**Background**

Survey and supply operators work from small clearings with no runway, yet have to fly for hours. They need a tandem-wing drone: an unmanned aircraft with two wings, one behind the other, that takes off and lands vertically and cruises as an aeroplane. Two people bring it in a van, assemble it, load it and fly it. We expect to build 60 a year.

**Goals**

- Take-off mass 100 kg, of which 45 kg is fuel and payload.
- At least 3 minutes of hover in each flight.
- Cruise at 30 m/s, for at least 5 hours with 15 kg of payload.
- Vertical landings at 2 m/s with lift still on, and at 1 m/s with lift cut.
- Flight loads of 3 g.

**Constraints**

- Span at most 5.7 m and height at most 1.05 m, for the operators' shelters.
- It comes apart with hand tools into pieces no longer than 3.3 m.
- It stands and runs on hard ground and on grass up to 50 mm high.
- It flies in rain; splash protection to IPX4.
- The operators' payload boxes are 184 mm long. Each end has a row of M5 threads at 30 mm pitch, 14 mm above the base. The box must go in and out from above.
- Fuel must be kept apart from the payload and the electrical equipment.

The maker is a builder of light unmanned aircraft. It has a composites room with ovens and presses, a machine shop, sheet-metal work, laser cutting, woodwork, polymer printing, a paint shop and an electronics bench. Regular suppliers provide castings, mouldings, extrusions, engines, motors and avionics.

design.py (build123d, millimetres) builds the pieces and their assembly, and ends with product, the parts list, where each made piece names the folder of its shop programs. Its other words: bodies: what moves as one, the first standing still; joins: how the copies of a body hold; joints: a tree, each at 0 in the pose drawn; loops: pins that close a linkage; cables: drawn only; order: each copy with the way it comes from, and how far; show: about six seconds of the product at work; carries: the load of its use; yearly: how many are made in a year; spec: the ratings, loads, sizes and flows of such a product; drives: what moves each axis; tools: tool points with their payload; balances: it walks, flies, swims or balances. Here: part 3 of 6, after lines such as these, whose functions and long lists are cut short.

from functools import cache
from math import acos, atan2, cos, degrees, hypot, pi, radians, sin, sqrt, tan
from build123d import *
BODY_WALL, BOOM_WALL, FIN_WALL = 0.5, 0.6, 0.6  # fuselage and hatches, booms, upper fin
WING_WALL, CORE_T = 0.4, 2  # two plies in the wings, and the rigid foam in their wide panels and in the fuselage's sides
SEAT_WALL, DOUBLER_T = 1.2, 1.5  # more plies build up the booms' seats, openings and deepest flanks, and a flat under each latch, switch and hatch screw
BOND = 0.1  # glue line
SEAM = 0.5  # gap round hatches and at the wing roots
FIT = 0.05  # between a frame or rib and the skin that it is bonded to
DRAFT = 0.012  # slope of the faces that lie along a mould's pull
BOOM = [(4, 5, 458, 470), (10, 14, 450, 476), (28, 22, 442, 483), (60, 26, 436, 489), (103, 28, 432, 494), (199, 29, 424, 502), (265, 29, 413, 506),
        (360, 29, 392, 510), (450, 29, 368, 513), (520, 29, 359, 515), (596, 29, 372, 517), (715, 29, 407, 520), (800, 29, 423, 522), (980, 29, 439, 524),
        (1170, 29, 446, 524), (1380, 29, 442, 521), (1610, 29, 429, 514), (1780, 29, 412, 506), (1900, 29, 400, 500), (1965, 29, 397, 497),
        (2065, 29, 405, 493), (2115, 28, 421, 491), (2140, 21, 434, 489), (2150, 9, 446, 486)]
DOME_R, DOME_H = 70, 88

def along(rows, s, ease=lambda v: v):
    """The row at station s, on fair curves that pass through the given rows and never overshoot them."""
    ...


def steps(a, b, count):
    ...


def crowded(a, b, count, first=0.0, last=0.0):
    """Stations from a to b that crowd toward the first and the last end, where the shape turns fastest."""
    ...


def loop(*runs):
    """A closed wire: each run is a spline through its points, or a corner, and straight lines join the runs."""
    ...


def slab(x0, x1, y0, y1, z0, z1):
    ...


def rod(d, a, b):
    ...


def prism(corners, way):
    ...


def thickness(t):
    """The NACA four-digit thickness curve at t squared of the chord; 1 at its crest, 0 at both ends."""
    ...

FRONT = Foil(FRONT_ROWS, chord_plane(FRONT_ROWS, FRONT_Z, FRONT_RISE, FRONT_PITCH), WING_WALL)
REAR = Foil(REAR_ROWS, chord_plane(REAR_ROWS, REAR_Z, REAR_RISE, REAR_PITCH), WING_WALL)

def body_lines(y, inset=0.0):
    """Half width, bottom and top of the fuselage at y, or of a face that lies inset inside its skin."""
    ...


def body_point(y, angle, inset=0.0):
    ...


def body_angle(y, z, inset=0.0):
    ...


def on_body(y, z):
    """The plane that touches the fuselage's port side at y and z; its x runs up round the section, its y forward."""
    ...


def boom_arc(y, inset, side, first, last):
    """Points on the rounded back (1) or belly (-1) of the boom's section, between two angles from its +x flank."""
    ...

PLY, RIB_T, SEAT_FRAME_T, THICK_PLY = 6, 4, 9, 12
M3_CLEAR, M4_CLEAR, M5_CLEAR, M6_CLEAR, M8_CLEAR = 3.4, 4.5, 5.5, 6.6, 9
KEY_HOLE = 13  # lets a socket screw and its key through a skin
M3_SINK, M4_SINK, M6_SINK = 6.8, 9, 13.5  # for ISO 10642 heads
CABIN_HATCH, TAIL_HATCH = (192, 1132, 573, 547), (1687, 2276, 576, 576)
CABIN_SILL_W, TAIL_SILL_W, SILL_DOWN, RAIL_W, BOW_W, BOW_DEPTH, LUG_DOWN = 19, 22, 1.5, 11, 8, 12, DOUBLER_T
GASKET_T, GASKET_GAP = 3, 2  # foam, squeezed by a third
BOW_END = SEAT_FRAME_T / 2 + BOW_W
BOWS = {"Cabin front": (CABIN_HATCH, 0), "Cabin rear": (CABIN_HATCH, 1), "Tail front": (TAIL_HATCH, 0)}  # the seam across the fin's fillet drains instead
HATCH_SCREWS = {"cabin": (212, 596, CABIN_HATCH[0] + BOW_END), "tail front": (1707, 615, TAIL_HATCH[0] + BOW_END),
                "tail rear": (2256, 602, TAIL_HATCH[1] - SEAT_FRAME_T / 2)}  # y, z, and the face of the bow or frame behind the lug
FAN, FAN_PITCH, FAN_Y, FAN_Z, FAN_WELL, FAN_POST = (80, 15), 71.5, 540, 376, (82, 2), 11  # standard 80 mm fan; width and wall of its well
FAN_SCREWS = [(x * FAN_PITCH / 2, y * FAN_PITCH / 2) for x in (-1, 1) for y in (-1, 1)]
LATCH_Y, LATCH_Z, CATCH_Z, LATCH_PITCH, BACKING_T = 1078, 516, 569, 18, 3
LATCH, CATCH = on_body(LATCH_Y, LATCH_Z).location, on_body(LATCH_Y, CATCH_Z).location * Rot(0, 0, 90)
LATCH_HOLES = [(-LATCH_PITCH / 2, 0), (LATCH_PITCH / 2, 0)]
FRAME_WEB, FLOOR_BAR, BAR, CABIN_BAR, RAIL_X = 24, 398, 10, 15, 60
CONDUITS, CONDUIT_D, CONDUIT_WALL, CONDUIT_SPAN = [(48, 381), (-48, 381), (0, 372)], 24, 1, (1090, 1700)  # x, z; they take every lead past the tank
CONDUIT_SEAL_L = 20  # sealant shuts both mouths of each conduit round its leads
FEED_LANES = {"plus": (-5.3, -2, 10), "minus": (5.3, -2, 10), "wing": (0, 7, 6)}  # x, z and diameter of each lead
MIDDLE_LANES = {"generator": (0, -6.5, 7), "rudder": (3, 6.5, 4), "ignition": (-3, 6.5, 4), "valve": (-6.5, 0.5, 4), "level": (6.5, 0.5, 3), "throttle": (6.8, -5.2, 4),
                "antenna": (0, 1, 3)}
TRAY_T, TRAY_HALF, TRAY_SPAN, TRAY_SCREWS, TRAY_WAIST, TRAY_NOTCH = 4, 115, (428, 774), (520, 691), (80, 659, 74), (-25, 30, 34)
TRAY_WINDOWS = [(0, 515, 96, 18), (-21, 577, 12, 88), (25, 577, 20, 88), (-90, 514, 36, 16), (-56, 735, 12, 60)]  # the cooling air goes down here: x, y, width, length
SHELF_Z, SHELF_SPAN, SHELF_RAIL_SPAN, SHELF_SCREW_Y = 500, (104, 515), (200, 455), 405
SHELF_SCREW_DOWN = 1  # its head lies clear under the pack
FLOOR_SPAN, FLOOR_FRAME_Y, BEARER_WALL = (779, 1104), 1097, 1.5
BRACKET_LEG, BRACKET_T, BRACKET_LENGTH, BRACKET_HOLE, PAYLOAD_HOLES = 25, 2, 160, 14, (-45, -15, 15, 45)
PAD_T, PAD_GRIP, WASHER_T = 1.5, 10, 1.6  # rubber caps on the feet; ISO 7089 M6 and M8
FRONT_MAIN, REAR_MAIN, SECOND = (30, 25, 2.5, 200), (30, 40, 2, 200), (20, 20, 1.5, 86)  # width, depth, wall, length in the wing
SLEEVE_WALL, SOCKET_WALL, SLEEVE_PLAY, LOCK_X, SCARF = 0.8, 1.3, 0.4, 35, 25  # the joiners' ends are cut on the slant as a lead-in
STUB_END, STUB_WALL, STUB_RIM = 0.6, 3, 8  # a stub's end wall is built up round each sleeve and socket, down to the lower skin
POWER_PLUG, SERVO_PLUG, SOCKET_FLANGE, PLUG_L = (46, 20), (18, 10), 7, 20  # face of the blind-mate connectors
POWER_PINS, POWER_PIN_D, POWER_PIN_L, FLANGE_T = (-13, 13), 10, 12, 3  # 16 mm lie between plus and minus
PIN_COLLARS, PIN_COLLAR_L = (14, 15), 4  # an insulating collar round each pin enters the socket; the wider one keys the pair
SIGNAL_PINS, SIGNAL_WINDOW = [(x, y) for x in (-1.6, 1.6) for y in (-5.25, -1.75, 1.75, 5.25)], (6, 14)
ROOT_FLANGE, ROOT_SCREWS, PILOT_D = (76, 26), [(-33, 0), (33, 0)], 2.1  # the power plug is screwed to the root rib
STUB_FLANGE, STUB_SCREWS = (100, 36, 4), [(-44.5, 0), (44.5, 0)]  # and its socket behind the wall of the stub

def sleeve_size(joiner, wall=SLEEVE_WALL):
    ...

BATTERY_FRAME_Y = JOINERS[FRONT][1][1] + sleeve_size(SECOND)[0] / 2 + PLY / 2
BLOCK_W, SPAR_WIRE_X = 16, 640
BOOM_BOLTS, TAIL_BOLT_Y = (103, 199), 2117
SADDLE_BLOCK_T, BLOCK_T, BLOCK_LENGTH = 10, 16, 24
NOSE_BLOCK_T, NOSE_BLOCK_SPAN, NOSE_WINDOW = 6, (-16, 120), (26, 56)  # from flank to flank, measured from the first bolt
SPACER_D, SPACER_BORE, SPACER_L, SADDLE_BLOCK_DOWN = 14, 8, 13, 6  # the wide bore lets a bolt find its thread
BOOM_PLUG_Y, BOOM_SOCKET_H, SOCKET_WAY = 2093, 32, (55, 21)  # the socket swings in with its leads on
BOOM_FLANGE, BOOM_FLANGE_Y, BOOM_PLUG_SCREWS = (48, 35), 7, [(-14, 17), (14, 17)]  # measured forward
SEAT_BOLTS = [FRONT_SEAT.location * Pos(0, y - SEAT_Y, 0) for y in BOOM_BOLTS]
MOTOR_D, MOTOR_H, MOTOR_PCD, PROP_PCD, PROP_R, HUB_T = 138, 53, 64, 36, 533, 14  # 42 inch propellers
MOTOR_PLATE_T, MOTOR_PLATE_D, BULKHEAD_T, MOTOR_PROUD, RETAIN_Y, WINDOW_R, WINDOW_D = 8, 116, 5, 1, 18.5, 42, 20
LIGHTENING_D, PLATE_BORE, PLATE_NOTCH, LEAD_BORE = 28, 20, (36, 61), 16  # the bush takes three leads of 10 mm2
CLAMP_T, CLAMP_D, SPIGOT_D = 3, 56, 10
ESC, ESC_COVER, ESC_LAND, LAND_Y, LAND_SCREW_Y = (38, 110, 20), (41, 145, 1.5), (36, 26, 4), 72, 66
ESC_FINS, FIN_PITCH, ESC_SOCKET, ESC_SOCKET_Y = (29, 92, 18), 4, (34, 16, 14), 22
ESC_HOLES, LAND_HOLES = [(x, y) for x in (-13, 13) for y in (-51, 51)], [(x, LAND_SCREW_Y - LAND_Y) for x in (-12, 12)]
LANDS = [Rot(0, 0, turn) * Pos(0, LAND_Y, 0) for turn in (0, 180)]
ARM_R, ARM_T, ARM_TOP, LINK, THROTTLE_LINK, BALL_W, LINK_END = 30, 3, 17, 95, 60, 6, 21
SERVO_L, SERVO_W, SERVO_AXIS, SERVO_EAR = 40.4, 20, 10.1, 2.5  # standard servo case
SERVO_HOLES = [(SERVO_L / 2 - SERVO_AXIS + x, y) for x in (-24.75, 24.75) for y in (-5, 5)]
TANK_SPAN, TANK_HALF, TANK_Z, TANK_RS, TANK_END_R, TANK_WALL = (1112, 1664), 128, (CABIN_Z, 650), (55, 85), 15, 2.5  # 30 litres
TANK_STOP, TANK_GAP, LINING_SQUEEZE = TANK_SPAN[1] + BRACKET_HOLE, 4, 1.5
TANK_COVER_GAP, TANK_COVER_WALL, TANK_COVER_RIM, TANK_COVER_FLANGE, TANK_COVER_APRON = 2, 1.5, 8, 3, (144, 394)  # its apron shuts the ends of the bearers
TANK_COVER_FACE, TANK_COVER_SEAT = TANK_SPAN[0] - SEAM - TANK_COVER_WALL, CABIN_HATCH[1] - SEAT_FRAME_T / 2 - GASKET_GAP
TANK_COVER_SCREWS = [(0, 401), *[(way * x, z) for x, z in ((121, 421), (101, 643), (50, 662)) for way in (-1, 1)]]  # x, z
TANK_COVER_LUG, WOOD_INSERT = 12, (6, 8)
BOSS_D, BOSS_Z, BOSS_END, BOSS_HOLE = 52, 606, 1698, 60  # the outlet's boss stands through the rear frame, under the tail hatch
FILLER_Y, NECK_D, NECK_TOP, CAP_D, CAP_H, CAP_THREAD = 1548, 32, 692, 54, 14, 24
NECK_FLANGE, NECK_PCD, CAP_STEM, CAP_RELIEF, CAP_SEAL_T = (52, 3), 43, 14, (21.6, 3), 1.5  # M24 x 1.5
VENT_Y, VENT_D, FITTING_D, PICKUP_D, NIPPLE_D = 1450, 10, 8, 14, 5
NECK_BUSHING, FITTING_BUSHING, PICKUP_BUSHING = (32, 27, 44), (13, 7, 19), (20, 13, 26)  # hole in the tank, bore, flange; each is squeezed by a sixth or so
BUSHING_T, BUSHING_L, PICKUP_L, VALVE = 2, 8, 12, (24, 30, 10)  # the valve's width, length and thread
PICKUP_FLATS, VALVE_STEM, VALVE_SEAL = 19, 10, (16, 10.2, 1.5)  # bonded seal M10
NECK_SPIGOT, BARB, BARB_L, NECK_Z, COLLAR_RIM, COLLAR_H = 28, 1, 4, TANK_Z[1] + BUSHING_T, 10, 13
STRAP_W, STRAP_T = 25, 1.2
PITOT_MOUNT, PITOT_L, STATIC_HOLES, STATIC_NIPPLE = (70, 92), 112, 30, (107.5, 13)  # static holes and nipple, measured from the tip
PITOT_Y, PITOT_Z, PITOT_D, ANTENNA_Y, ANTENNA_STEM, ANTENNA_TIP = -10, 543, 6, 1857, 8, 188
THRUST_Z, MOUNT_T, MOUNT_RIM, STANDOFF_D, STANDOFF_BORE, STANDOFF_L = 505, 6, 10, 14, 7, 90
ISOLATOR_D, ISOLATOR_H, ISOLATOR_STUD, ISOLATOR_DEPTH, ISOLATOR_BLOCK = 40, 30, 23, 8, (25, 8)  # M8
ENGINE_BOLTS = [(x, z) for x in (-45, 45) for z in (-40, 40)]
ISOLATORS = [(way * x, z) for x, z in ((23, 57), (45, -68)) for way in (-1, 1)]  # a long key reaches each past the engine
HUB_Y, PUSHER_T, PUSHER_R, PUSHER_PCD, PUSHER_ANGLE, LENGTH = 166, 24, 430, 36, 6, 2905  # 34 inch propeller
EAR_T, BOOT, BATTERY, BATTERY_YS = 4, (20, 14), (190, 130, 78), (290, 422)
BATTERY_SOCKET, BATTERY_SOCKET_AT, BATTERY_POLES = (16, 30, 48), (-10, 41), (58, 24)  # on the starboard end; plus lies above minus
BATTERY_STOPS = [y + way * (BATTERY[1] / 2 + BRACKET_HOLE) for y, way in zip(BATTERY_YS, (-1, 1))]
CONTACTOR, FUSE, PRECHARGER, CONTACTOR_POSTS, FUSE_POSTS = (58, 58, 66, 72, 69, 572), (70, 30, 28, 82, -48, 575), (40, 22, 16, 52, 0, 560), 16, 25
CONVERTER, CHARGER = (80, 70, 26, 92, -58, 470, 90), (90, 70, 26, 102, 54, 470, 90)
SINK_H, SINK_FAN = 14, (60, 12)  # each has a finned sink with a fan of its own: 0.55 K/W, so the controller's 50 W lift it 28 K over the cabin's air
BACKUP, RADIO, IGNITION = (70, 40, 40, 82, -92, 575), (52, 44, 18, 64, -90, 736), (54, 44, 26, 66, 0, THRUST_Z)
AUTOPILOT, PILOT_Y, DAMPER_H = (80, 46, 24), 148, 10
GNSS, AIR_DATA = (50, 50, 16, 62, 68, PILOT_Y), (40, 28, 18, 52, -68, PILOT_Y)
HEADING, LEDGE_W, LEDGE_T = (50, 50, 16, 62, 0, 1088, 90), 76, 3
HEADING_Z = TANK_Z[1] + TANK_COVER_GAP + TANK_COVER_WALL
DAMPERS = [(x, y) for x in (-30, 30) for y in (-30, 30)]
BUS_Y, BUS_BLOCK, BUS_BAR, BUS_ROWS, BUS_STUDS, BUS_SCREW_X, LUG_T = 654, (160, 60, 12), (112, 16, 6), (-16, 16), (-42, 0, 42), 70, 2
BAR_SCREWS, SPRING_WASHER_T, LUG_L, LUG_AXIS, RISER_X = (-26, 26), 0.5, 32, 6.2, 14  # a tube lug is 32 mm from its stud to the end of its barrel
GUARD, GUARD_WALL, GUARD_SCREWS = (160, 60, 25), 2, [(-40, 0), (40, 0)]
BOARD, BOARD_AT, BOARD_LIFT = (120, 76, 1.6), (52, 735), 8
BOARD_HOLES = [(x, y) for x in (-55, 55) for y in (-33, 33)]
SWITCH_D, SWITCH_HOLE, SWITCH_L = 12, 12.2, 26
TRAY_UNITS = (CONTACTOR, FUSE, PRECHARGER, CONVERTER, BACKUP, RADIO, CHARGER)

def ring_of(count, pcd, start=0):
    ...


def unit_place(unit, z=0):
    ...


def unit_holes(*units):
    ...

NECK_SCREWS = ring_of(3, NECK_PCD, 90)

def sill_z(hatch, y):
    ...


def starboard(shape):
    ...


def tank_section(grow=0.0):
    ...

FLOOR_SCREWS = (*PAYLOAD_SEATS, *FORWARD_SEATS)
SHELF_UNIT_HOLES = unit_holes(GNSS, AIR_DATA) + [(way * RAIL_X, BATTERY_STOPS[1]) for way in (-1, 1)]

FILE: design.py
def make_avionics_shelf():
    with BuildPart() as shelf:
        with BuildSketch():
            with Locations((0, sum(SHELF_SPAN) / 2)):
                RectangleRounded(BATTERY[0], SHELF_SPAN[1] - SHELF_SPAN[0], 6)
            with Locations((0, sum(BATTERY_YS) / 2)):
                RectangleRounded(96, 2 * BATTERY[1] - 12, 12, mode=Mode.SUBTRACT)
                with GridLocations(156, BATTERY_YS[1] - BATTERY_YS[0], 2, 2):
                    RectangleRounded(18, BATTERY[1] - 12, 6, mode=Mode.SUBTRACT)
            with Locations((0, PILOT_Y)):
                RectangleRounded(44, 60, 8, mode=Mode.SUBTRACT)
            for unit in (GNSS, AIR_DATA):
                with Locations(unit_place(unit)):
                    RectangleRounded(unit[1] - 10, unit[0] - 8, 6, mode=Mode.SUBTRACT)
        extrude(amount=TRAY_T / 2, both=True)
        with Locations((0, PILOT_Y)), Locations(*DAMPERS):
            Hole(1.5)
        with Locations(*SHELF_UNIT_HOLES):
            Hole(2)
        with Locations((-RAIL_X, BATTERY_STOPS[0]), (RAIL_X, BATTERY_STOPS[0])):
            Hole(M4_CLEAR / 2)
        with Locations((-RAIL_X, SHELF_SCREW_Y, TRAY_T / 2), (RAIL_X, SHELF_SCREW_Y, TRAY_T / 2)):
            CounterSinkHole(M4_CLEAR / 2, M4_SINK / 2 + SHELF_SCREW_DOWN, counter_sink_angle=90)
    return shelf.part


def make_power_tray():
    with BuildPart() as tray:
        with BuildSketch():
            with Locations((0, sum(TRAY_SPAN) / 2)):
                RectangleRounded(2 * TRAY_HALF, TRAY_SPAN[1] - TRAY_SPAN[0], 6)
            with Locations((-TRAY_HALF, TRAY_WAIST[1]), (TRAY_HALF, TRAY_WAIST[1])):  # the booms' feeds go down here
                RectangleRounded(2 * (TRAY_HALF - TRAY_WAIST[0]), TRAY_WAIST[2], 8, mode=Mode.SUBTRACT)
            with Locations((TRAY_NOTCH[0], TRAY_SPAN[1])):  # and the leads to the tail here
                RectangleRounded(TRAY_NOTCH[1], 2 * TRAY_NOTCH[2], 8, mode=Mode.SUBTRACT)
            with Locations(BOARD_AT):
                RectangleRounded(92, 52, 8, mode=Mode.SUBTRACT)
            with Locations((0, BUS_Y)):
                RectangleRounded(116, 44, 8, mode=Mode.SUBTRACT)
            for x, y, width, length in TRAY_WINDOWS:
                with Locations((x, y)):
                    RectangleRounded(width, length, 5, mode=Mode.SUBTRACT)
            for unit in (CONTACTOR, FUSE, CONVERTER, BACKUP, RADIO, CHARGER):
                with Locations(unit_place(unit)):
                    RectangleRounded(unit[1] - 12, unit[0] - 10, 6, mode=Mode.SUBTRACT)
        extrude(amount=TRAY_T / 2, both=True)
        with Locations(*[(way * RAIL_X, y) for y in TRAY_SCREWS for way in (-1, 1)]):
            Hole(M4_CLEAR / 2)
        with Locations(*unit_holes(*TRAY_UNITS), (-BUS_SCREW_X, BUS_Y), (BUS_SCREW_X, BUS_Y)):
            Hole(2)
        with Locations(BOARD_AT), Locations(*BOARD_HOLES):
            Hole(1.5)
    return tray.part


def make_bus_block():
    with BuildPart() as block:
        with BuildSketch():
            RectangleRounded(*BUS_BLOCK[:2], 6)
        extrude(amount=BUS_BLOCK[2] / 2, both=True)
        with Locations(*[(x, y) for x in BUS_STUDS for y in BUS_ROWS]):
            Hole(M6_CLEAR / 2)
        with Locations(*[(x, y) for x in BAR_SCREWS for y in BUS_ROWS], *GUARD_SCREWS):
            Hole(2)
        with Locations((-BUS_SCREW_X, 0), (BUS_SCREW_X, 0)):
            Hole(M4_CLEAR / 2)
    return block.part


def make_bus_cover():
    """Printed; it keeps fingers and dropped tools off the bars, and its wall parts plus from minus."""
    (length, width, high), lead_z = GUARD, BUS_BAR[2] + LUG_AXIS
    with BuildPart() as cover:
        with BuildSketch():
            RectangleRounded(length, width, 4)
        extrude(amount=high)
        with BuildSketch():
            RectangleRounded(length - 2 * GUARD_WALL, width - 2 * GUARD_WALL, 4 - GUARD_WALL)
            Rectangle(length, GUARD_WALL, mode=Mode.SUBTRACT)
            with Locations(*GUARD_SCREWS):
                Circle(5, mode=Mode.SUBTRACT)
            with GridLocations(2 * BUS_SCREW_X, 0, 2, 1):
                Circle(6, mode=Mode.SUBTRACT)
        extrude(amount=high - GUARD_WALL, mode=Mode.SUBTRACT)
        with BuildSketch():  # hoods the heads of the block's screws
            with GridLocations(2 * BUS_SCREW_X, 0, 2, 1):
                Circle(4)
        extrude(amount=6, mode=Mode.SUBTRACT)
        with BuildSketch(Plane.YZ):  # for the booms' feeds
            with Locations(*[(y, 0) for y in BUS_ROWS]):
                SlotCenterToCenter(2 * lead_z, 11, rotation=90)
        extrude(amount=length, both=True, mode=Mode.SUBTRACT)
        with Locations((RISER_X, BUS_ROWS[0]), (-RISER_X, BUS_ROWS[1])):
            Hole(8.5)
        with Locations((BAR_SCREWS[1], BUS_ROWS[1])):  # for two thin leads to the minus bar
            Hole(4)
        with Locations(*GUARD_SCREWS):
            Hole(M4_CLEAR / 2)
    return cover.part


@cache
def make_bus_bar():
    with BuildPart() as bar:
        with BuildSketch():
            RectangleRounded(*BUS_BAR[:2], 3)
        extrude(amount=BUS_BAR[2] / 2, both=True)
        with Locations(*[(x, 0) for x in BUS_STUDS]):
            Hole(3)
        with Locations(*[(x, 0) for x in BAR_SCREWS]):
            Hole(M4_CLEAR / 2)
    return bar.part


def make_supply_board():
    with BuildPart() as board:
        with BuildSketch():
            Rectangle(*BOARD[:2])
            with Locations(*BOARD_HOLES):
                Circle(1.6, mode=Mode.SUBTRACT)
        extrude(amount=BOARD[2])
    return board.part


@cache
def make_latch_backing():
    with BuildPart() as backing:
        with BuildSketch():
            RectangleRounded(LATCH_PITCH + 12, 12, 3)
        extrude(amount=BACKING_T / 2, both=True)
        with Locations(*LATCH_HOLES):
            Hole(1.5)
    return backing.part


@cache
def make_plug_backing():
    with BuildPart() as backing:
        with BuildSketch():
            RectangleRounded(2 * BOOM_PLUG_SCREWS[1][0] + 12, 12, 3)
        extrude(amount=BACKING_T / 2, both=True)
        with Locations(*[(x, 0) for x, _ in BOOM_PLUG_SCREWS]):
            Hole(1.5)
    return backing.part


def make_engine_plate():
    with BuildPart() as plate:
        with BuildSketch():
            Polygon(ISOLATORS[3], ENGINE_BOLTS[3], ISOLATORS[1], ISOLATORS[0], ENGINE_BOLTS[1], ISOLATORS[2], align=None)
            offset(amount=MOUNT_RIM)
            with Locations((0, -MOUNT_RIM)):
                RectangleRounded(64, 92, 16, mode=Mode.SUBTRACT)
            with Locations(*ISOLATORS):
                Circle(M8_CLEAR / 2, mode=Mode.SUBTRACT)
            with Locations(*ENGINE_BOLTS):
                Circle(M6_CLEAR / 2, mode=Mode.SUBTRACT)
        extrude(amount=MOUNT_T / 2, both=True)
    return plate.part


MOTOR_HOLES, RETAINERS, WINDOWS = ring_of(4, MOTOR_PCD, 45), [(0, -RETAIN_Y), (0, RETAIN_Y)], ring_of(4, 2 * WINDOW_R)
PROP_HOLES, PUSHER_HOLES = ring_of(4, PROP_PCD, 45), ring_of(6, PUSHER_PCD)


@cache
def make_motor_plate():
    with BuildPart() as plate:
        with BuildSketch():
            Circle(MOTOR_PLATE_D / 2)
            Circle(PLATE_BORE / 2, mode=Mode.SUBTRACT)
            with PolarLocations(PLATE_NOTCH[1], 4, 45):
                Circle(PLATE_NOTCH[0] / 2, mode=Mode.SUBTRACT)
            with Locations(*WINDOWS):
                Circle(WINDOW_D / 2, mode=Mode.SUBTRACT)
        extrude(amount=MOTOR_PLATE_T / 2, both=True)
        with Locations(*RETAINERS):
            Hole(3)
        with Locations(*[(x, y, MOTOR_PLATE_T / 2) for x, y in MOTOR_HOLES]):
            CounterSinkHole(M6_CLEAR / 2, M6_SINK / 2, counter_sink_angle=90)
    return plate.part


@cache
def make_motor_bulkhead():
    top = MOTOR_PLATE_T + BULKHEAD_T - MOTOR_PROUD
    with BuildPart() as bulkhead:
        with BuildSketch():
            Circle(round((DOME_R - BOOM_WALL) * sqrt(1 - (top / (DOME_H - BOOM_WALL)) ** 2) - BOND, 1))
            with Locations(*WINDOWS):
                Circle(WINDOW_D / 2, mode=Mode.SUBTRACT)
            with PolarLocations(WINDOW_R + 4, 4, 45):
                Circle(LIGHTENING_D / 2, mode=Mode.SUBTRACT)
            with Locations(*RETAINERS):
                Circle(M6_CLEAR / 2, mode=Mode.SUBTRACT)
        extrude(amount=BULKHEAD_T / 2, both=True)
    return bulkhead.part


def clamp_plate(holes, t):
    with BuildPart() as clamp:
        with BuildSketch():
            Circle(CLAMP_D / 2)
            Circle(SPIGOT_D / 2 + BOND, mode=Mode.SUBTRACT)
            with Locations(*holes):
                Circle(M5_CLEAR / 2, mode=Mode.SUBTRACT)
        extrude(amount=t / 2, both=True)
    return clamp.part


@cache
def make_propeller_clamp():
    return clamp_plate(PROP_HOLES, CLAMP_T)


def make_pusher_clamp():
    return clamp_plate(PUSHER_HOLES, BULKHEAD_T)


NOSE_BLOCK_HOLES = [(0, y - BOOM_BOLTS[0]) for y in BOOM_BOLTS]
BLOCK_ON_SEAT = SEAT_WALL + BOND + DRAFT * max(row[1] for row in BOOM) + NOSE_BLOCK_T  # bedded in paste on the drafted floor


@cache
def make_boom_nose_block():
    """Covers the floor of the boom's nose and is bedded against both flanks, which take the 400 N of peak lift from it at 1.2 MPa."""
    def reach(v):
        at = (SEAT_BOLTS[0] * Pos(0, v, BLOCK_ON_SEAT)).position
        flank, *_, crown = boom_arc(at.Y, BOOM_WALL + BOND, 1, 0, 90)
        return flank.X * sqrt(1 - (max(at.Z - flank.Z, 0) / (crown.Z - flank.Z)) ** 2)
    edge = [(reach(v), v, 0) for v in steps(*NOSE_BLOCK_SPAN, 8)]
    with BuildPart() as block:
        with BuildSketch():
            add(Face(loop(edge, [(-x, v, 0) for x, v, _ in edge[::-1]])))
            with Locations((0, NOSE_BLOCK_HOLES[1][1] / 2)):
                RectangleRounded(*NOSE_WINDOW, 10, mode=Mode.SUBTRACT)
            with Locations(*NOSE_BLOCK_HOLES):
                Circle(M6_CLEAR / 2, mode=Mode.SUBTRACT)
        extrude(amount=NOSE_BLOCK_T / 2, both=True)
    return block.part


@cache
def make_controller_cover():
    with BuildPart() as cover:
        with BuildSketch():
            RectangleRounded(*ESC_COVER[:2], 1.5)
            Rectangle(*(v + 4 * BOND for v in ESC_FINS[:2]), mode=Mode.SUBTRACT)
            with Locations(*ESC_HOLES, *[land * Pos(*at) for land in LANDS for at in LAND_HOLES]):
                Circle(M3_CLEAR / 2, mode=Mode.SUBTRACT)
        extrude(amount=ESC_COVER[2])
    return cover.part


@cache
def make_cover_land():
    with BuildPart() as land:
        with BuildSketch():
            RectangleRounded(*ESC_LAND[:2], 3)
        extrude(amount=ESC_LAND[2] / 2, both=True)
        with Locations(*LAND_HOLES):
            Hole(1.5)
    return land.part


# ================================================================ sawn and turned metal
def box_section(width, depth, wall, start, end, bolts=(), scarf=0):
    with BuildPart() as box:
        with BuildSketch(Plane.XZ):
            slant = tan(radians(scarf)) * depth / 2
            Polygon((start - slant, -depth / 2), (end + slant, -depth / 2), (end - slant, depth / 2), (start + slant, depth / 2), align=None)
        extrude(amount=width / 2, both=True)
        with BuildSketch(Plane.YZ.offset(start - depth)):
            Rectangle(width - 2 * wall, depth - 2 * wall)
        extrude(amount=end - start + 2 * depth, mode=Mode.SUBTRACT)
        for x in bolts:  # through the upper wall
            with Locations((x, 0, depth / 2)):
                Hole(M6_CLEAR / 2, wall + 1)
    return box.part


def joiner_bar(wing, joiner):
    reach = wing.root + joiner[3] - 8
    return *joiner[:3], -reach, reach, (-wing.root - LOCK_X, wing.root + LOCK_X), SCARF


def carry_through(wing, joiner):
    return *sleeve_size(joiner), SLEEVE_WALL, SEAM - wing.root, wing.root - SEAM


def wing_socket(joiner):
    return *sleeve_size(joiner, SOCKET_WALL), SOCKET_WALL, 0, joiner[3], [LOCK_X]


def make_front_main_joiner():
    return box_section(*joiner_bar(FRONT, FRONT_MAIN))


def make_front_main_sleeve():
    return box_section(*carry_through(FRONT, FRONT_MAIN))


def make_front_second_joiner():
    return box_section(*joiner_bar(FRONT, SECOND))


def make_front_second_sleeve():
    return box_section(*carry_through(FRONT, SECOND))


def make_rear_main_joiner():
    return box_section(*joiner_bar(REAR, REAR_MAIN))


def make_rear_main_sleeve():
    return box_section(*carry_through(REAR, REAR_MAIN))


def make_rear_second_joiner():
    return box_section(*joiner_bar(REAR, SECOND))


def make_rear_second_sleeve():
    return box_section(*carry_through(REAR, SECOND))


@cache
def make_front_main_socket():
    return box_section(*wing_socket(FRONT_MAIN))


@cache
def make_rear_main_socket():
    return box_section(*wing_socket(REAR_MAIN))


@cache
def make_second_socket():
    return box_section(*wing_socket(SECOND))


def flat_bar(width, depth, start, end, holes=(), d=0):
    """A length of bar along y, with its top at z = 0 and holes down through it."""
    with BuildPart() as bar:
        with BuildSketch():
            with Locations((0, (start + end) / 2)):
                Rectangle(width, end - start)
        extrude(amount=-depth)
        for y in holes:
            with Locations((0, y)):
                Hole(d / 2)
    return bar.part


CABIN_RAIL = (BAR, CABIN_BAR, BATTERY_FRAME_Y - PLY / 2, FLOOR_FRAME_Y + PLY / 2, TRAY_SCREWS + FLOOR_SCREWS, 4)
TRAY_RAIL = (BAR, BAR, *SHELF_RAIL_SPAN, (BATTERY_STOPS[0], SHELF_SCREW_Y), 4)
BEARER_SPAN = (CABIN_HATCH[1] - SEAT_FRAME_T / 2, TAIL_HATCH[0] + SEAT_FRAME_T / 2)
STUD_BLOCK = (*ISOLATOR_BLOCK, -ISOLATOR_BLOCK[0] / 2, ISOLATOR_BLOCK[0] / 2, (0,), 8)
TAPPED_BLOCK = (BLOCK_W, BLOCK_T, -BLOCK_LENGTH / 2, BLOCK_LENGTH / 2, (0,), 6)
SADDLE_BLOCK = (BLOCK_W, SADDLE_BLOCK_T, *TAPPED_BLOCK[2:])
REAR_BLOCK = (*TAPPED_BLOCK[:5], SPACER_BORE)
LOCK_BLOCK = (15, BAR, -BAR, BAR, (0,), 6)


@cache
def make_cabin_rail():
    return flat_bar(*CABIN_RAIL)


@cache
def make_tray_rail():
    return flat_bar(*TRAY_RAIL)


@cache
def make_tank_bearer():
    with BuildPart() as bearer:
        with BuildSketch(Plane.XZ.offset(-BEARER_SPAN[0])):
            with Locations((0, -CABIN_BAR / 2)):
                Rectangle(BAR, CABIN_BAR)
                Rectangle(BAR - 2 * BEARER_WALL, CABIN_BAR - 2 * BEARER_WALL, mode=Mode.SUBTRACT)
        extrude(amount=BEARER_SPAN[0] - BEARER_SPAN[1])
        with Locations((0, TANK_STOP)):
            Hole(M4_CLEAR / 2)
    return bearer.part


@cache
def make_tapped_block():
    return flat_bar(*TAPPED_BLOCK)


@cache
def make_saddle_block():
    return flat_bar(*SADDLE_BLOCK)


@cache
def make_rear_wing_block():
    return flat_bar(*REAR_BLOCK)


@cache
def make_lock_block():
    return flat_bar(*LOCK_BLOCK)


@cache
def make_isolator_block():
    return flat_bar(*STUD_BLOCK)


@cache
def make_conduit():
    with BuildPart() as conduit:
        with BuildSketch():
            Circle(CONDUIT_D / 2)
            Circle(CONDUIT_D / 2 - CONDUIT_WALL, mode=Mode.SUBTRACT)
        extrude(amount=CONDUIT_SPAN[1] - CONDUIT_SPAN[0])
    return conduit.part


@cache
def make_boom_spacer():
    with BuildPart() as spacer:
        with BuildSketch():
            Circle(SPACER_D / 2)
            Circle(SPACER_BORE / 2, mode=Mode.SUBTRACT)
        extrude(amount=SPACER_L)
    return spacer.part


@cache
def make_equipment_bracket():
    with BuildPart() as bracket:
        with BuildSketch(Plane.YZ):
            Rectangle(BRACKET_LEG, BRACKET_T, align=Align.MIN)
            Rectangle(BRACKET_T, BRACKET_LEG, align=Align.MIN)
        extrude(amount=BRACKET_LENGTH / 2, both=True)
        with Locations((-RAIL_X, BRACKET_HOLE), (RAIL_X, BRACKET_HOLE)):
            Hole(M4_CLEAR / 2)
        with Locations(Plane.XZ), Locations(*[(x, BRACKET_HOLE) for x in PAYLOAD_HOLES]):
            Hole(M5_CLEAR / 2)
    return bracket.part


@cache
def make_engine_standoff():
    with BuildPart() as standoff:
        with BuildSketch():
            Circle(STANDOFF_D / 2)
            Circle(STANDOFF_BORE / 2, mode=Mode.SUBTRACT)
        extrude(amount=STANDOFF_L)
        chamfer([e for e in standoff.edges().filter_by(GeomType.CIRCLE) if e.radius > STANDOFF_BORE / 2 + 1], 0.5)
    return standoff.part


def revolved(profile):
    with BuildPart() as round_piece:
        with BuildSketch(Plane.XZ):
            Polygon(*profile, align=None)
        revolve(axis=Axis.Z)
    return round_piece.part


def barbed(d):
    """The profile of a spigot that is pushed through a bushing, from its tip up to z = 0."""
    return [((d - BARB) / 2, -BUSHING_L - BARB_L), ((d + BARB) / 2, -BUSHING_L), (d / 2, -BUSHING_L), (d / 2, 0)]


def make_filler_neck():
    (flange, t), high, bore = NECK_FLANGE, NECK_TOP - NECK_Z, CAP_THREAD / 2
    with BuildPart() as neck:
        add(revolved([(bore, -BUSHING_L - BARB_L), *barbed(NECK_SPIGOT), (NECK_D / 2, 0), (NECK_D / 2, high - t), (flange / 2, high - t), (flange / 2, high), (bore, high)]))
        with Locations(*[(x, y, high) for x, y in NECK_SCREWS]):
            CounterSinkHole(M3_CLEAR / 2, M3_SINK / 2, t, 90)
    return neck.part


def make_filler_cap():
    (relief, wide), r, stem = CAP_RELIEF, CAP_D / 2, CAP_THREAD / 2
    return revolved([(0, -CAP_STEM), (stem - 1.2, -CAP_STEM), (stem, 1.2 - CAP_STEM), (stem, -wide), (relief / 2, -wide), (relief / 2, 0),
                     (r, 0), (r, CAP_H - 3), (r - 3, CAP_H), (0, CAP_H)])


# ================================================================ tank, hatch bows and lugs
@cache
def tank_form(inset):
    with BuildPart() as form:
        with BuildSketch(Plane.XZ.offset(-TANK_SPAN[0] - inset)):
            add(tank_section(-inset))
        extrude(amount=TANK_SPAN[0] - TANK_SPAN[1] + 2 * inset)
        ends = form.faces().sort_by(Axis.Y)
        fillet(ends[0].edges() + ends[-1].edges(), TANK_END_R - inset)
        add(rod(BOSS_D - 2 * inset, (0, TANK_SPAN[1] - TANK_END_R, BOSS_Z), (0, BOSS_END - inset, BOSS_Z)))
        rims = lambda: form.edges().filter_by(GeomType.CIRCLE).filter_by(lambda e: abs(e.radius - BOSS_D / 2 + inset) < 0.01).sort_by(Axis.Y)
        fillet(rims()[-1], 4 - inset)
        fillet(rims()[0], 1.5 + inset)
    return form.part


TANK_HOLES = [((0, FILLER_Y, TANK_Z[1]), (0, 0, -1), NECK_BUSHING[0]), ((0, VENT_Y, TANK_Z[1]), (0, 0, -1), FITTING_BUSHING[0]),
              ((0, BOSS_END, BOSS_Z), (0, -1, 0), PICKUP_BUSHING[0])]


def make_fuel_tank():
    with BuildPart() as tank:
        add(tank_form(0))
        add(tank_form(TANK_WALL), mode=Mode.SUBTRACT)
        for at, way, d in TANK_HOLES:
            add(rod(d, Vector(at) - Vector(way), Vector(at) + Vector(way) * 6), mode=Mode.SUBTRACT)
    return tank.part


def tank_cover_rim():
    """The outline of the tank cover's flange and of its gasket, with the holes for its screws."""
    width, low = TANK_COVER_APRON
    with BuildSketch() as rim:
        add(tank_section(TANK_COVER_RIM))
        with Locations((0, low)):
            RectangleRounded(width, 30, 4, align=(Align.CENTER, Align.MIN))
        with Locations(*TANK_COVER_SCREWS):
            Circle(TANK_COVER_LUG / 2)
            Circle(M4_CLEAR / 2, mode=Mode.SUBTRACT)
    return rim.sketch


def make_tank_cover():
    """Printed and sealed with paint; its ledge carries the heading receiver."""
    face, outside = Plane.XZ.offset(-TANK_COVER_FACE), TANK_COVER_GAP + TANK_COVER_WALL
    start = HEADING[5] - HEADING[1] / 2
    with BuildPart() as cover:
        with BuildSketch(Plane.XZ.offset(-TANK_COVER_SEAT)):
            add(tank_cover_rim())
        extrude(amount=TANK_COVER_FLANGE)
        with BuildSketch(face):
            add(tank_section(outside))
        extrude(amount=TANK_COVER_FACE - TANK_COVER_SEAT)
        with BuildSketch(face.offset(-TANK_COVER_WALL)):
            add(tank_section(TANK_COVER_GAP))
        extrude(amount=-TANK_END_R, mode=Mode.SUBTRACT)
        add(slab(-LEDGE_W / 2, LEDGE_W / 2, start, TANK_COVER_FACE, HEADING_Z - LEDGE_T, HEADING_Z))
        for x, y in unit_holes(HEADING):  # a gusset and a boss under each ear
            add(prism([(x - 1, start, HEADING_Z - LEDGE_T), (x - 1, TANK_COVER_FACE, HEADING_Z - LEDGE_T), (x - 1, TANK_COVER_FACE, HEADING_Z - 30)], (2, 0, 0)))
            add(rod(11, (x, y, HEADING_Z), (x, y, HEADING_Z - 10)))
        with Locations(*[(x, y, HEADING_Z) for x, y in unit_holes(HEADING)]):
            Hole(2.5, 8)  # for heat-set M4 inserts
    return cover.part


def make_tank_cover_gasket():
    with BuildPart() as gasket:
        with BuildSketch():
            add(tank_cover_rim())
            add(tank_section(TANK_COVER_GAP), mode=Mode.SUBTRACT)
        extrude(amount=GASKET_T / 2, both=True)
    return gasket.part


@cache
def make_connector_gasket():
    """Squeezed by a third between plug and socket; it rings each power pin and the signal pins."""
    with BuildPart() as gasket:
        with BuildSketch():
            SlotOverall(*(v - 2 * SEAM for v in POWER_PLUG))
            RectangleRounded(*SIGNAL_WINDOW, 1, mode=Mode.SUBTRACT)
            for x, d in zip(POWER_PINS, PIN_COLLARS):
                with Locations((x, 0)):
                    Circle(d / 2 + BOND, mode=Mode.SUBTRACT)
        extrude(amount=GASKET_T / 2, both=True)
    return gasket.part


def arch(name, margin, outer, inner):
    """Spans the fuselage from sill to sill under one end of a hatch, between two depths under the skin."""
    hatch, end = BOWS[name]

    def run(y, inset):
        start = body_angle(y, sill_z(hatch, y) - SILL_DOWN + FIT, inset)
        return [body_point(y, a, inset) for a in steps(start, 180 - start, 16)]
    stations = [hatch[end] + (1 - 2 * end) * v for v in (SEAT_FRAME_T / 2 + margin, BOW_END - margin)]
    with BuildPart() as bow:
        add(Solid.make_loft([loop(run(y, outer), run(y, inner)[::-1]) for y in stations], True))
    return bow.part


def hatch_bow(name):
    return arch(name, 0, BODY_WALL + GASKET_GAP, BODY_WALL + GASKET_GAP + BOW_DEPTH)

def hatch_seal(name):
    return arch(name, 1, BODY_WALL, BODY_WALL + GASKET_T)


def make_cabin_front_bow():
    return hatch_bow("Cabin front")


def make_cabin_rear_bow():
    return hatch_bow("Cabin rear")


def make_tail_front_bow():
    return hatch_bow("Tail front")


def make_cabin_front_seal():
    return hatch_seal("Cabin front")


def make_cabin_rear_seal():
    return hatch_seal("Cabin rear")


def make_tail_front_seal():
    return hatch_seal("Tail front")


def hatch_lug(name):
    y, z, face = HATCH_SCREWS[name]
    skin, toward = on_body(y, z), 1 if face < y else -1
    with BuildPart() as lug:
        with BuildSketch(Plane.XZ.offset(9 * toward)):
            Polygon((-4, -LUG_DOWN), (-8, -LUG_DOWN - 3), (-8, -14), (8, -14), (8, -LUG_DOWN - 3), (4, -LUG_DOWN), align=None)
        extrude(amount=-40 * toward)
        with Locations((0, 0, -LUG_DOWN)):
            Hole(2.5, 8)  # for a heat-set M4 insert
        origin = skin.to_local_coords(Vector(0, face + toward * BOND / 2, 0))
        split(bisect_by=Plane(origin, z_dir=skin.to_local_coords(Vector(0, face + toward * 10, 0)) - origin))
    return lug.part


@cache
def make_cabin_hatch_lug():
    return hatch_lug("cabin")


@cache
def make_tail_hatch_front_lug():
    return hatch_lug("tail front")


@cache
def make_tail_hatch_rear_lug():
    return hatch_lug("tail rear")


# ================================================================ bought: fasteners
HEADS = {"cap": {3: (5.5, 3, 2.5), 4: (7, 4, 3), 5: (8.5, 5, 4), 6: (10, 6, 5), 8: (13, 8, 6)}, "button": {3: (5.7, 1.65, 2), 4: (7.6, 2.2, 2.5)},
         "countersunk": {3: (6.72, 1.86, 2), 4: (8.96, 2.48, 2.5), 6: (13.44, 3.72, 4)}}


@cache
def make_screw(d, length, kind="cap"):
    across, high, key = HEADS[kind][d]
    r, tip = across / 2, [(0, -length), (0.4 * d, -length), (d / 2, 0.1 * d - length)]
    head = {"cap": [(d / 2, 0), (r, 0), (r, 0.9 * high), (0.9 * r, high), (0, high)],
            "button": [(d / 2, 0), (r, 0), (r, 0.2 * high), (0.8 * r, 0.65 * high), (0.45 * r, high), (0, high)],
            "countersunk": [(d / 2, -high), (r, 0), (0, 0)]}[kind]
    with BuildPart() as screw:
        add(revolved(tip + head))
        with BuildSketch(Plane.XY.offset(head[-1][1])):
            RegularPolygon(key / 2, 6, major_radius=False)
        extrude(amount=-0.55 * high, mode=Mode.SUBTRACT)
    return screw.part


@cache
def make_wood_screw(d, length):
    return revolved([(0, -length), (0.1, -length), (d / 2, 1.2 * d - length), (d / 2, -d / 2), (d, 0), (0, 0)])


@cache
def make_nut(d, flats, high, collar=0):
    with BuildPart() as nut:
        with BuildSketch():
            RegularPolygon(flats / 2, 6, major_radius=False)
        extrude(amount=high)
        if collar:  # holds the nylon insert
            add(rod(0.9 * flats, (0, 0, high), (0, 0, high + collar)))
        Hole(d / 2)
    return nut.part


@cache
def make_ring(outer, inner, z0, z1):
    return revolved([(inner / 2, z0), (outer / 2, z0), (outer / 2, z1), (inner / 2, z1)])


def make_washer(d):
    return make_ring(2 * d, d + 0.4, 0, WASHER_T)


@cache
def make_board_standoff():
    with BuildPart() as standoff:
        with BuildSketch():
            RegularPolygon(2.75, 6, major_radius=False)
        extrude(amount=BOARD_LIFT)
        add(rod(3, (0, 0, -6), (0, 0, 0)))
        with Locations((0, 0, BOARD_LIFT)):
            Hole(1.5, 6)
    return standoff.part


@cache
def make_buffer(d, high, thread, stud, depth):
    """A rubber mount with a stud below and a tapped hole above."""
    return revolved([(0, -stud), (thread / 2, -stud), (thread / 2, 0), (d / 2, 0), (d / 2, 2), (0.45 * d, high / 2), (d / 2, high - 2), (d / 2, high),
                     (thread / 2, high), (thread / 2, high - depth), (0, high - depth)])


@cache
def make_lead_bush():
    r, deep = WINDOW_D / 2 - 0.05, BULKHEAD_T + MOTOR_PLATE_T - 1
    return revolved([(LEAD_BORE / 2, -deep), (r - 1, -deep), (r - 0.4, 1 - deep), (r - 0.4, -BULKHEAD_T), (r, 1 - BULKHEAD_T), (r, 0), (r + 2, 0), (r + 2, 1.5),
                     (LEAD_BORE / 2, 1.5)])


@cache
def make_grommet(hole, bore, wall):
    r, t = hole / 2, wall / 2
    return revolved([(bore / 2, -t - 2), (r + 1.2, -t - 2), (r + 1.2, -t), (r, -t), (r, t), (r + 1.2, t), (r + 1.2, t + 2), (bore / 2, t + 2)])


# ================================================================ bought: lift units
@cache
def make_lift_motor_stator():
    with BuildPart() as stator:
        add(revolved([(16, 0), (MOTOR_D / 2, 0), (MOTOR_D / 2, -8), (38, -8), (38, -10), (20, -10), (20, -16), (60, -16), (60, -38), (20, -38), (20, -40), (16, -40)]))
        with BuildSketch(Plane.XY.offset(-16)):
            with PolarLocations(53, 36):
                Rectangle(16, 4)
        extrude(amount=-22, mode=Mode.SUBTRACT)
        with BuildSketch():
            with Locations(*WINDOWS):
                Circle(WINDOW_D / 2)
            with PolarLocations(MOTOR_D / 2, 4, 45):  # drains
                Rectangle(6, 8)
        extrude(amount=-10, mode=Mode.SUBTRACT)
        with Locations(*MOTOR_HOLES):
            Hole(3, 10)
    return stator.part


@cache
def make_lift_motor_winding():
    with BuildPart() as winding:
        add(make_ring(116, 90, -16, -11))
        with BuildSketch(Plane.XY.offset(-16)):
            with PolarLocations(51.5, 36):
                Rectangle(12, 3.8)
        extrude(amount=-22)
        add(make_ring(116, 90, -43, -38))
    return winding.part


@cache
def make_lift_motor_rotor():
    with BuildPart() as rotor:
        add(revolved([(0, -1), (9.5, -1), (9.5, -3.9), (7.5, -3.9), (7.5, -40.1), (9.5, -40.1), (9.5, -43), (24, -43), (24, -48), (60.6, -48), (60.6, -9),
                      (MOTOR_D / 2, -9), (MOTOR_D / 2, 4 - MOTOR_H), (MOTOR_D / 2 - 4, -MOTOR_H), (SPIGOT_D / 2, -MOTOR_H),
                      (SPIGOT_D / 2, -MOTOR_H - HUB_T - CLAMP_T), (0, -MOTOR_H - HUB_T - CLAMP_T)]))
        with BuildSketch(Plane.XY.offset(-MOTOR_H)):
            with PolarLocations(45, 8, 22.5):
                Circle(12)
        extrude(amount=6, mode=Mode.SUBTRACT)
        with BuildSketch(Plane.XY.offset(-MOTOR_H)):
            with Locations(*PROP_HOLES):
                Circle(2.5)
        extrude(amount=10, mode=Mode.SUBTRACT)
    return rotor.part


# radius, chord, pitch angle, thickness, level above the hub's face
LIFT_BLADE = [(16, 34, 0, 11, -7), (70, 46, 10, 10, -9), (125, 88, 20, 9, -8), (170, 96, 18.5, 8, -6), (300, 74, 10.5, 6, -2), (400, 57, 8, 4.5, 3),
              (490, 41, 6.5, 3, 9), (PROP_R, 24, 6, 1.5, 12)]  # 14 inches of pitch
PUSHER_BLADE = [(16, 36, 0, 18, -12), (60, 48, 20, 18, -12), (130, 66, 23.5, 14, -12), (220, 74, 14.5, 10, -12), (310, 62, 10.5, 7, -12), (390, 38, 8.5, 4, -12),
                (PUSHER_R, 12, 7.5, 2, -12)]  # 14 inches of pitch: 17.5 N m at 5,600 rpm standing, and at 6,500 rpm at 30 m/s


def propeller(rows, hub_t, holes):
    """Two blades that pull toward +z when they turn anticlockwise about it."""
    def section(r):
        chord, angle, thick, level = along(rows, r)
        place = Pos(r, 0, level) * Rot(angle, 0, 0)
        faces = ([(place * Pos(0, chord * (0.42 - t * t), share * thick * thickness(t) + 0.3 * share * t * t)).position for t in steps(0, 1, 7)]
                 for share in (0.58, -0.42))
        return loop(next(faces), next(faces)[::-1])
    blade = Solid.make_loft([section(r) for r in crowded(rows[0][0], rows[-1][0], 14, 0.3, 0.6)])
    with BuildPart() as prop:
        with BuildSketch():
            Circle(31)
        extrude(amount=-hub_t)
        add([blade, blade.rotate(Axis.Z, 180)])
        Hole(SPIGOT_D / 2 + 0.03)
        with Locations(*holes):
            Hole(M5_CLEAR / 2)
    return prop.part


@cache
def make_anticlockwise_propeller():
    return propeller(LIFT_BLADE, HUB_T, PROP_HOLES)


@cache
def make_clockwise_propeller():
    return starboard(make_anticlockwise_propeller())


def make_pusher_propeller():
    return propeller(PUSHER_BLADE, PUSHER_T, PUSHER_HOLES)


@cache
def make_fan(width, deep):
    with BuildPart() as fan:
        with BuildSketch():
            RectangleRounded(width, width, 4)
            Circle(width / 2 - 2, mode=Mode.SUBTRACT)
            Circle(width / 5)
        extrude(amount=deep)
        with BuildSketch():
            Rectangle(width - 2, 3)
            Rectangle(3, width - 2)
        extrude(amount=1.5)
        with PolarLocations(0.3 * width, 7), Locations(Pos(0, 0, deep / 2 + 0.5) * Rot(35, 0, 0)):
            Box(0.28 * width, deep, 1)
    return fan.part


def make_cabin_fan():
    with BuildPart() as fan:
        add(make_fan(*FAN))
        with Locations(*FAN_SCREWS):
            Hole(M4_CLEAR / 2)
    return fan.part


def make_cooled_unit(length, width, high, pitch):
    """A boxed unit that comes with a finned sink and a fan on it."""
    with BuildPart() as unit:
        add(make_unit(length, width, high, pitch))
        with BuildSketch(Plane.XY.offset(high)):
            with GridLocations(FIN_PITCH, 0, (width - 4) // FIN_PITCH, 1):
                Rectangle(1.2, length - 4)
        extrude(amount=SINK_H)
        with Locations((0, 0, high + SINK_H)):
            add(make_fan(*SINK_FAN))
    return unit.part


@cache
def make_unit(length, width, high, pitch, fins=0, posts=0):
    """A boxed unit with two ears along y; fins cool it, and posts are its terminals, each in a rubber boot."""
    with BuildPart() as unit:
        with BuildSketch():
            RectangleRounded(width, length, 4)
        extrude(amount=high)
        chamfer(unit.edges().group_by(Axis.Z)[-1], 1)
        with BuildSketch():
            RectangleRounded(16, pitch + 12, 3)
            with Locations((0, -pitch / 2), (0, pitch / 2)):
                Circle(M4_CLEAR / 2, mode=Mode.SUBTRACT)
        extrude(amount=EAR_T)
        if fins:
            with BuildSketch(Plane.XY.offset(high)):
                with GridLocations(width / (fins + 1), 0, fins, 1):
                    Rectangle(3, length)
            extrude(amount=-5, mode=Mode.SUBTRACT)
        with BuildSketch(Plane.XY.offset(high - 11)):  # sockets at both ends
            Rectangle(0.5 * width, length + 3)
        extrude(amount=5)
        if posts:
            with BuildSketch(Plane.XY.offset(high - 1)):
                with Locations((0, -posts), (0, posts)):
                    Circle(BOOT[0] / 2)
            extrude(amount=BOOT[1] + 1)
    return unit.part


@cache
def make_speed_controller():
    (width, length, high), (fin_w, fin_span, fin_h) = ESC, ESC_FINS
    with BuildPart() as controller:
        with BuildSketch():
            RectangleRounded(width, length, 4)
        extrude(amount=high)
        chamfer(controller.edges().group_by(Axis.Z)[-1], 1)
        with BuildSketch():
            Rectangle(fin_w, fin_span)
        extrude(amount=-ESC_COVER[2])
        with BuildSketch():
            with GridLocations(0, FIN_PITCH, 1, fin_span // FIN_PITCH):
                Rectangle(fin_w, 1.5)
        extrude(amount=-fin_h)
        with BuildSketch(Plane.XY.offset(high)):  # the sockets stand on its back, so that it goes in with its plugs on
            with Locations((0, -ESC_SOCKET_Y), (0, ESC_SOCKET_Y)):
                Rectangle(*ESC_SOCKET[:2])
        extrude(amount=ESC_SOCKET[2])
        with Locations(*ESC_HOLES):
            Hole(1.5, 6)
    return controller.part


@cache
def make_autopilot():
    length, width, high = AUTOPILOT
    with BuildPart() as pilot:
        with BuildSketch():
            RectangleRounded(width, length, 4)
        extrude(amount=high)
        chamfer(pilot.edges().group_by(Axis.Z)[-1], 1.5)
        with BuildSketch():
            RectangleRounded(72, 72, 6)
            with Locations(*DAMPERS):
                Circle(M3_CLEAR / 2, mode=Mode.SUBTRACT)
        extrude(amount=EAR_T)
        with BuildSketch(Plane.XY.offset(high)):
            with GridLocations(20, 12, 2, 6):
                Rectangle(12, 5)
        extrude(amount=-4, mode=Mode.SUBTRACT)
    return pilot.part


@cache
def make_battery():
    with BuildPart() as pack:
        Box(*BATTERY, align=(Align.CENTER, Align.CENTER, Align.MIN))
        fillet(pack.edges(), 4)
        with Locations((-(BATTERY[0] + BATTERY_SOCKET[0]) / 2, *BATTERY_SOCKET_AT)):  # shrouded anti-spark socket
            Box(*BATTERY_SOCKET)
    return pack.part


@cache
def make_strap_buckle():
    with BuildPart() as buckle:
        with BuildSketch():
            RectangleRounded(38, STRAP_W + 6, 3)
            Rectangle(28, STRAP_W, mode=Mode.SUBTRACT)
        extrude(amount=6)
        add([rod(9, (5, -STRAP_W / 2, 4.5), (5, STRAP_W / 2, 4.5)), slab(-12, 5, -STRAP_W / 2, STRAP_W / 2, 6.5, 8.5)])  # cam and its thumb plate
    return buckle.part


@cache
def make_battery_strap():
    side = [(RAIL_X + BAR / 2, SHELF_Z - BAR), (BATTERY[0] / 2, SHELF_Z), (BATTERY[0] / 2, SHELF_Z + TRAY_T + BATTERY[2])]
    with BuildSketch() as held:
        Polygon(*side, *[(-x, z) for x, z in side[::-1]], align=None)
        fillet(held.vertices().group_by(Axis.Y)[-1], 4)
    with BuildPart() as strap:
        with BuildSketch():
            add(held.sketch)
            offset(amount=STRAP_T)
            add(held.sketch, mode=Mode.SUBTRACT)
        extrude(amount=STRAP_W / 2, both=True)
    return strap.part


@cache
def make_conduit_seal(middle):
    with BuildPart() as seal:
        with BuildSketch(Plane.XZ):
            Circle(CONDUIT_D / 2 - CONDUIT_WALL)
            for x, z, d in (MIDDLE_LANES if middle else FEED_LANES).values():
                with Locations((x, z)):
                    Circle(d / 2, mode=Mode.SUBTRACT)
        extrude(amount=-CONDUIT_SEAL_L)
    return seal.part


def make_boom_key_plug():
    """Drawn as it sits: its soft flange follows the boom's rounded back."""
    r, half, rise = KEY_HOLE / 2, BOOM[6][1], 24
    with BuildPart() as plug:
        with BuildSketch(Plane.XZ):
            with Locations((0, -rise)):
                Ellipse(half + 1, rise + 1)
                Ellipse(half + FIT, rise + FIT, mode=Mode.SUBTRACT)
        extrude(amount=KEY_HOLE, both=True)
        add(rod(KEY_HOLE + 5, (0, 0, -3), (0, 0, 2)), mode=Mode.INTERSECT)
        add(revolved([(0, -4.5), (r - 0.5, -4.5), (r + 0.6, -1.5), (r - 0.1, -1.5), (r - 0.1, 0.3), (0, 0.3)]))
    return plug.part


def make_key_hole_plug():
    r = KEY_HOLE / 2
    return revolved([(0, -3.5), (r - 0.5, -3.5), (r + 0.6, -WING_WALL - 0.2), (r, -WING_WALL - 0.2), (r, 0), (r + 1.5, 0), (r + 1, 0.8), (0, 1)])


@cache
def make_connector(size, pins, length=PLUG_L, flange=0):
    """One half of a blind-mate connector, with its face at z = 0; the odd pin or collar at one end keys it."""
    power = [*[(x, 0, POWER_PIN_D, POWER_PIN_L) for x in POWER_PINS], *[(x, 0, d, PIN_COLLAR_L) for x, d in zip(POWER_PINS, PIN_COLLARS)],
             *[(x, y, 1.5, 9) for x, y in SIGNAL_PINS]]
    contacts = power if size == POWER_PLUG else [(-4.5, 0, 2, 9), (-1.5, 0, 2, 9), (1.5, 0, 2, 9), (5.5, 0, 3, 9)]
    with BuildPart() as half:
        with BuildSketch():
            SlotOverall(*size)
        extrude(amount=length if pins else -length)
        if flange:  # lies against the inside of the stub's wall
            with BuildSketch(Plane.XY.offset(-STUB_WALL)):
                SlotOverall(*(v + 2 * flange for v in size))
            extrude(amount=-2)
        for x, y, d, deep in contacts:
            add(rod(d + 0.2 * (not pins), (x, y, 0), (x, y, -deep - (not pins))), mode=Mode.ADD if pins else Mode.SUBTRACT)
    return half.part


def flanged(pins, length, outline, t, screws, sink=0):
    """A power connector with a flange behind its face; the holes are countersunk from the face, or else tapped."""
    with BuildPart() as half:
        with BuildSketch():
            add(outline)
            SlotOverall(*POWER_PLUG, mode=Mode.SUBTRACT)
        extrude(amount=t if pins else -t)
        with Locations(*[Pos(x, y, 0) * Rot(180 * pins, 0, 0) for x, y in screws]):
            CounterSinkHole(M3_CLEAR / 2, sink / 2, t, 90) if sink else Hole(1.5)
        add(make_connector(POWER_PLUG, pins, length))
        if not pins:  # recess for the gasket
            with BuildSketch():
                SlotOverall(*(v - SEAM for v in POWER_PLUG))
            extrude(amount=SEAM - GASKET_GAP, mode=Mode.SUBTRACT)
    return half.part


@cache
def make_power_plug():
    return flanged(True, PLUG_L + FLANGE_T, SlotOverall(*ROOT_FLANGE), FLANGE_T, ROOT_SCREWS, 6)


@cache
def make_power_socket():
    return flanged(False, PLUG_L, SlotOverall(*STUB_FLANGE[:2]), STUB_FLANGE[2], STUB_SCREWS)


@cache
def make_boom_connector(pins):
    outline = Pos(0, BOOM_FLANGE_Y) * RectangleRounded(*BOOM_FLANGE, 3)
    return flanged(pins, PLUG_L + FLANGE_T if pins else BOOM_SOCKET_H, outline, FLANGE_T, BOOM_PLUG_SCREWS, M3_SINK)


@cache
def make_cable_lug(cable_d, bent=False):
    """Its barrel lies along y, or is bent up."""
    ends = [(0, RISER_X, z) for z in (1, 8, LUG_L)] if bent else [(0, y, LUG_AXIS) for y in (10, 14, LUG_L)]
    with BuildPart() as lug:
        with BuildSketch():
            with Locations((0, 3)):
                SlotOverall(20, 14, rotation=90)
            Circle(M6_CLEAR / 2, mode=Mode.SUBTRACT)
        extrude(amount=LUG_T)
        add(rod(1.2 * cable_d, ends[0], ends[2]))
        add(rod(cable_d + 0.2, ends[1], ends[2]), mode=Mode.SUBTRACT)
    return lug.part


@cache
def make_push_switch():
    return revolved([(0, -SWITCH_L), (5.4, -SWITCH_L), (5.4, -12), (SWITCH_D / 2, -12), (SWITCH_D / 2, 0), (7.5, 0), (7.5, 1), (6.5, 2), (4.5, 2), (4.5, 3), (0, 3)])


def make_pitot_tube():
    """The inner tube takes the ram pressure; four holes open the jacket round it to the static pressure."""
    at, reach = STATIC_NIPPLE
    with BuildPart() as tube:
        add(revolved([(1, 0), (2, 0), (PITOT_D / 2, 5), (PITOT_D / 2, PITOT_L), (2, PITOT_L), (2, PITOT_L + 10), (1, PITOT_L + 10)]))
        add(rod(4, (-2, 0, at), (-reach, 0, at)))
        add([make_ring(4.8, 3, STATIC_HOLES - 2, at + 2), rod(2, (-1.8, 0, at), (-reach, 0, at))], mode=Mode.SUBTRACT)
        add([rod(1, (x, y, STATIC_HOLES), (2 * x, 2 * y, STATIC_HOLES)) for x, y in ring_of(4, 4, 45)], mode=Mode.SUBTRACT)
    return tube.part


def make_antenna():
    down = body_lines(ANTENNA_Y)[1] - ANTENNA_TIP
    return revolved([(0, -down), (4, -down), (5.5, 3 - down), (5.5, -48), (4.5, -46), (4.5, -38), (6.5, -36), (6.5, -0.2), (ANTENNA_STEM / 2, -0.2),
                     (ANTENNA_STEM / 2, 9), (3, 9), (3, 15), (0, 15)])


def make_tank_vent():
    with BuildPart() as vent:
        add(revolved([(0, -BUSHING_L - BARB_L), *barbed(FITTING_D), (VENT_D / 2, 0), (VENT_D / 2, 47), (6, 47), (6, 59), (0, 59)]))
        add(rod(7, (0, 0, 54), (0, -60, 54)))
        add([rod(3, (0, 0, -BUSHING_L - BARB_L), (0, 0, 56.5)), rod(2.5, (0, 0, 54), (0, -60, 54))], mode=Mode.SUBTRACT)
    return vent.part


def make_fuel_pickup():
    with BuildPart() as pickup:
        add(revolved([(1.5, -24), (NIPPLE_D / 2, -24), (NIPPLE_D / 2, -BUSHING_L - BARB_L), *barbed(PICKUP_D), (11.5, 0), (11.5, 2), (1.5, 2)]))
        with BuildSketch(Plane.XY.offset(2)):
            RegularPolygon(PICKUP_FLATS / 2, 6, major_radius=False)
            Circle(VALVE[2] / 2, mode=Mode.SUBTRACT)
        extrude(amount=PICKUP_L - 2)
    return pickup.part


def make_fuel_valve():
    width, length, stem = VALVE
    with BuildPart() as valve:
        with BuildSketch():
            RectangleRounded(width, width, 3)
        extrude(amount=length)
        add([rod(stem, (0, 0, -VALVE_STEM), (0, 0, 0)), rod(NIPPLE_D, (0, 0, length), (0, 0, length + 10))])
        Hole(1.5)
    return valve.part


@cache
def make_bushing(hole, bore, flange):
    """Sits in the tank's wall, whose outside is z = 0."""
    end, lip = BUSHING_T - BUSHING_L, hole / 2 + 1
    return revolved([(bore / 2, end), (hole / 2 - 0.5, end), (lip, -TANK_WALL), (hole / 2, -TANK_WALL), (hole / 2, 0), (flange / 2, 0), (flange / 2, BUSHING_T),
                     (bore / 2, BUSHING_T)])


HOOK = (LATCH.inverse() * CATCH * Pos(0, 4.5, 6.5)).position  # where the bail bears, seen from the latch


@cache
def make_toggle_latch():
    end = round(HOOK.X + 1.4, 1)
    with BuildPart() as latch:
        add([slab(-16, 16, -7, 7, 0, 1.2), slab(-16, 16, -7, -6, 0, 8), slab(-16, 16, 6, 7, 0, 8)])  # base
        add([slab(-28, 20, -8, 8, 8, 9.2), slab(-22, 20, -8, -7, 2, 8), slab(-22, 20, 7, 8, 2, 8)])  # lever, shut
        add([rod(2.5, (x, -11.5, HOOK.Z), (x, 11.5, HOOK.Z)) for x in (0, end)] + [rod(2.2, (0, y, HOOK.Z), (end, y, HOOK.Z)) for y in (-10, 10)])  # bail
        with Locations(*LATCH_HOLES):
            Hole(M3_CLEAR / 2)
        with Locations(*[(x, y, 9.2) for x, y in LATCH_HOLES]):
            Hole(3.2, 2)
    return latch.part


@cache
def make_latch_catch():
    with BuildPart() as catch:
        with BuildSketch():
            RectangleRounded(LATCH_PITCH + 10, 12, 3)
            with Locations(*LATCH_HOLES):
                Circle(M3_CLEAR / 2, mode=Mode.SUBTRACT)
        extrude(amount=1.2)
        add([slab(-5, 5, 4.5, 6, 0, 9.7), slab(-5, 5, 2.5, 6, 8.5, 9.7)])
    return catch.part


# ================================================================ bought: servos, links and hinges
@cache
def make_servo_case():
    with BuildPart() as case:
        with BuildSketch(Plane.XY.offset(-26.7)):
            with Locations((SERVO_L / 2 - SERVO_AXIS, 0)):
                RectangleRounded(SERVO_L, SERVO_W, 1)
        extrude(amount=36.7)
        with BuildSketch():
            with Locations((SERVO_L / 2 - SERVO_AXIS, 0)):
                RectangleRounded(54.5, SERVO_W - 2, 1.5)
            with Locations(*SERVO_HOLES):
                Circle(M3_CLEAR / 2, mode=Mode.SUBTRACT)
        extrude(amount=SERVO_EAR)
        add([rod(13, (0, 0, 10), (0, 0, 11.6)), rod(10, (8, 0, 10), (8, 0, 11.6))])
        with Locations((0, 0, 11.6)):
            Hole(3, 6)
    return case.part


def crank_arm(shaft_d, shaft_from, top):
    with BuildPart() as arm:
        with BuildSketch(Plane.XY.offset(top)):
            with Locations((0, -ARM_R / 2)):
                SlotCenterToCenter(ARM_R, 8, rotation=90)
            Circle(5.5)
            with Locations((0, -ARM_R)):
                Circle(1.5, mode=Mode.SUBTRACT)
        extrude(amount=-ARM_T)
        add([rod(shaft_d, (0, 0, shaft_from), (0, 0, top)), rod(9, (0, 0, top - 5.3), (0, 0, top)), rod(5.5, (0, 0, top), (0, 0, top + 1.5))])
    return arm.part


@cache
def make_servo_output():
    return crank_arm(5.9, 5.7, ARM_TOP)


def make_throttle_lever():
    return crank_arm(5.9, -38, 0)
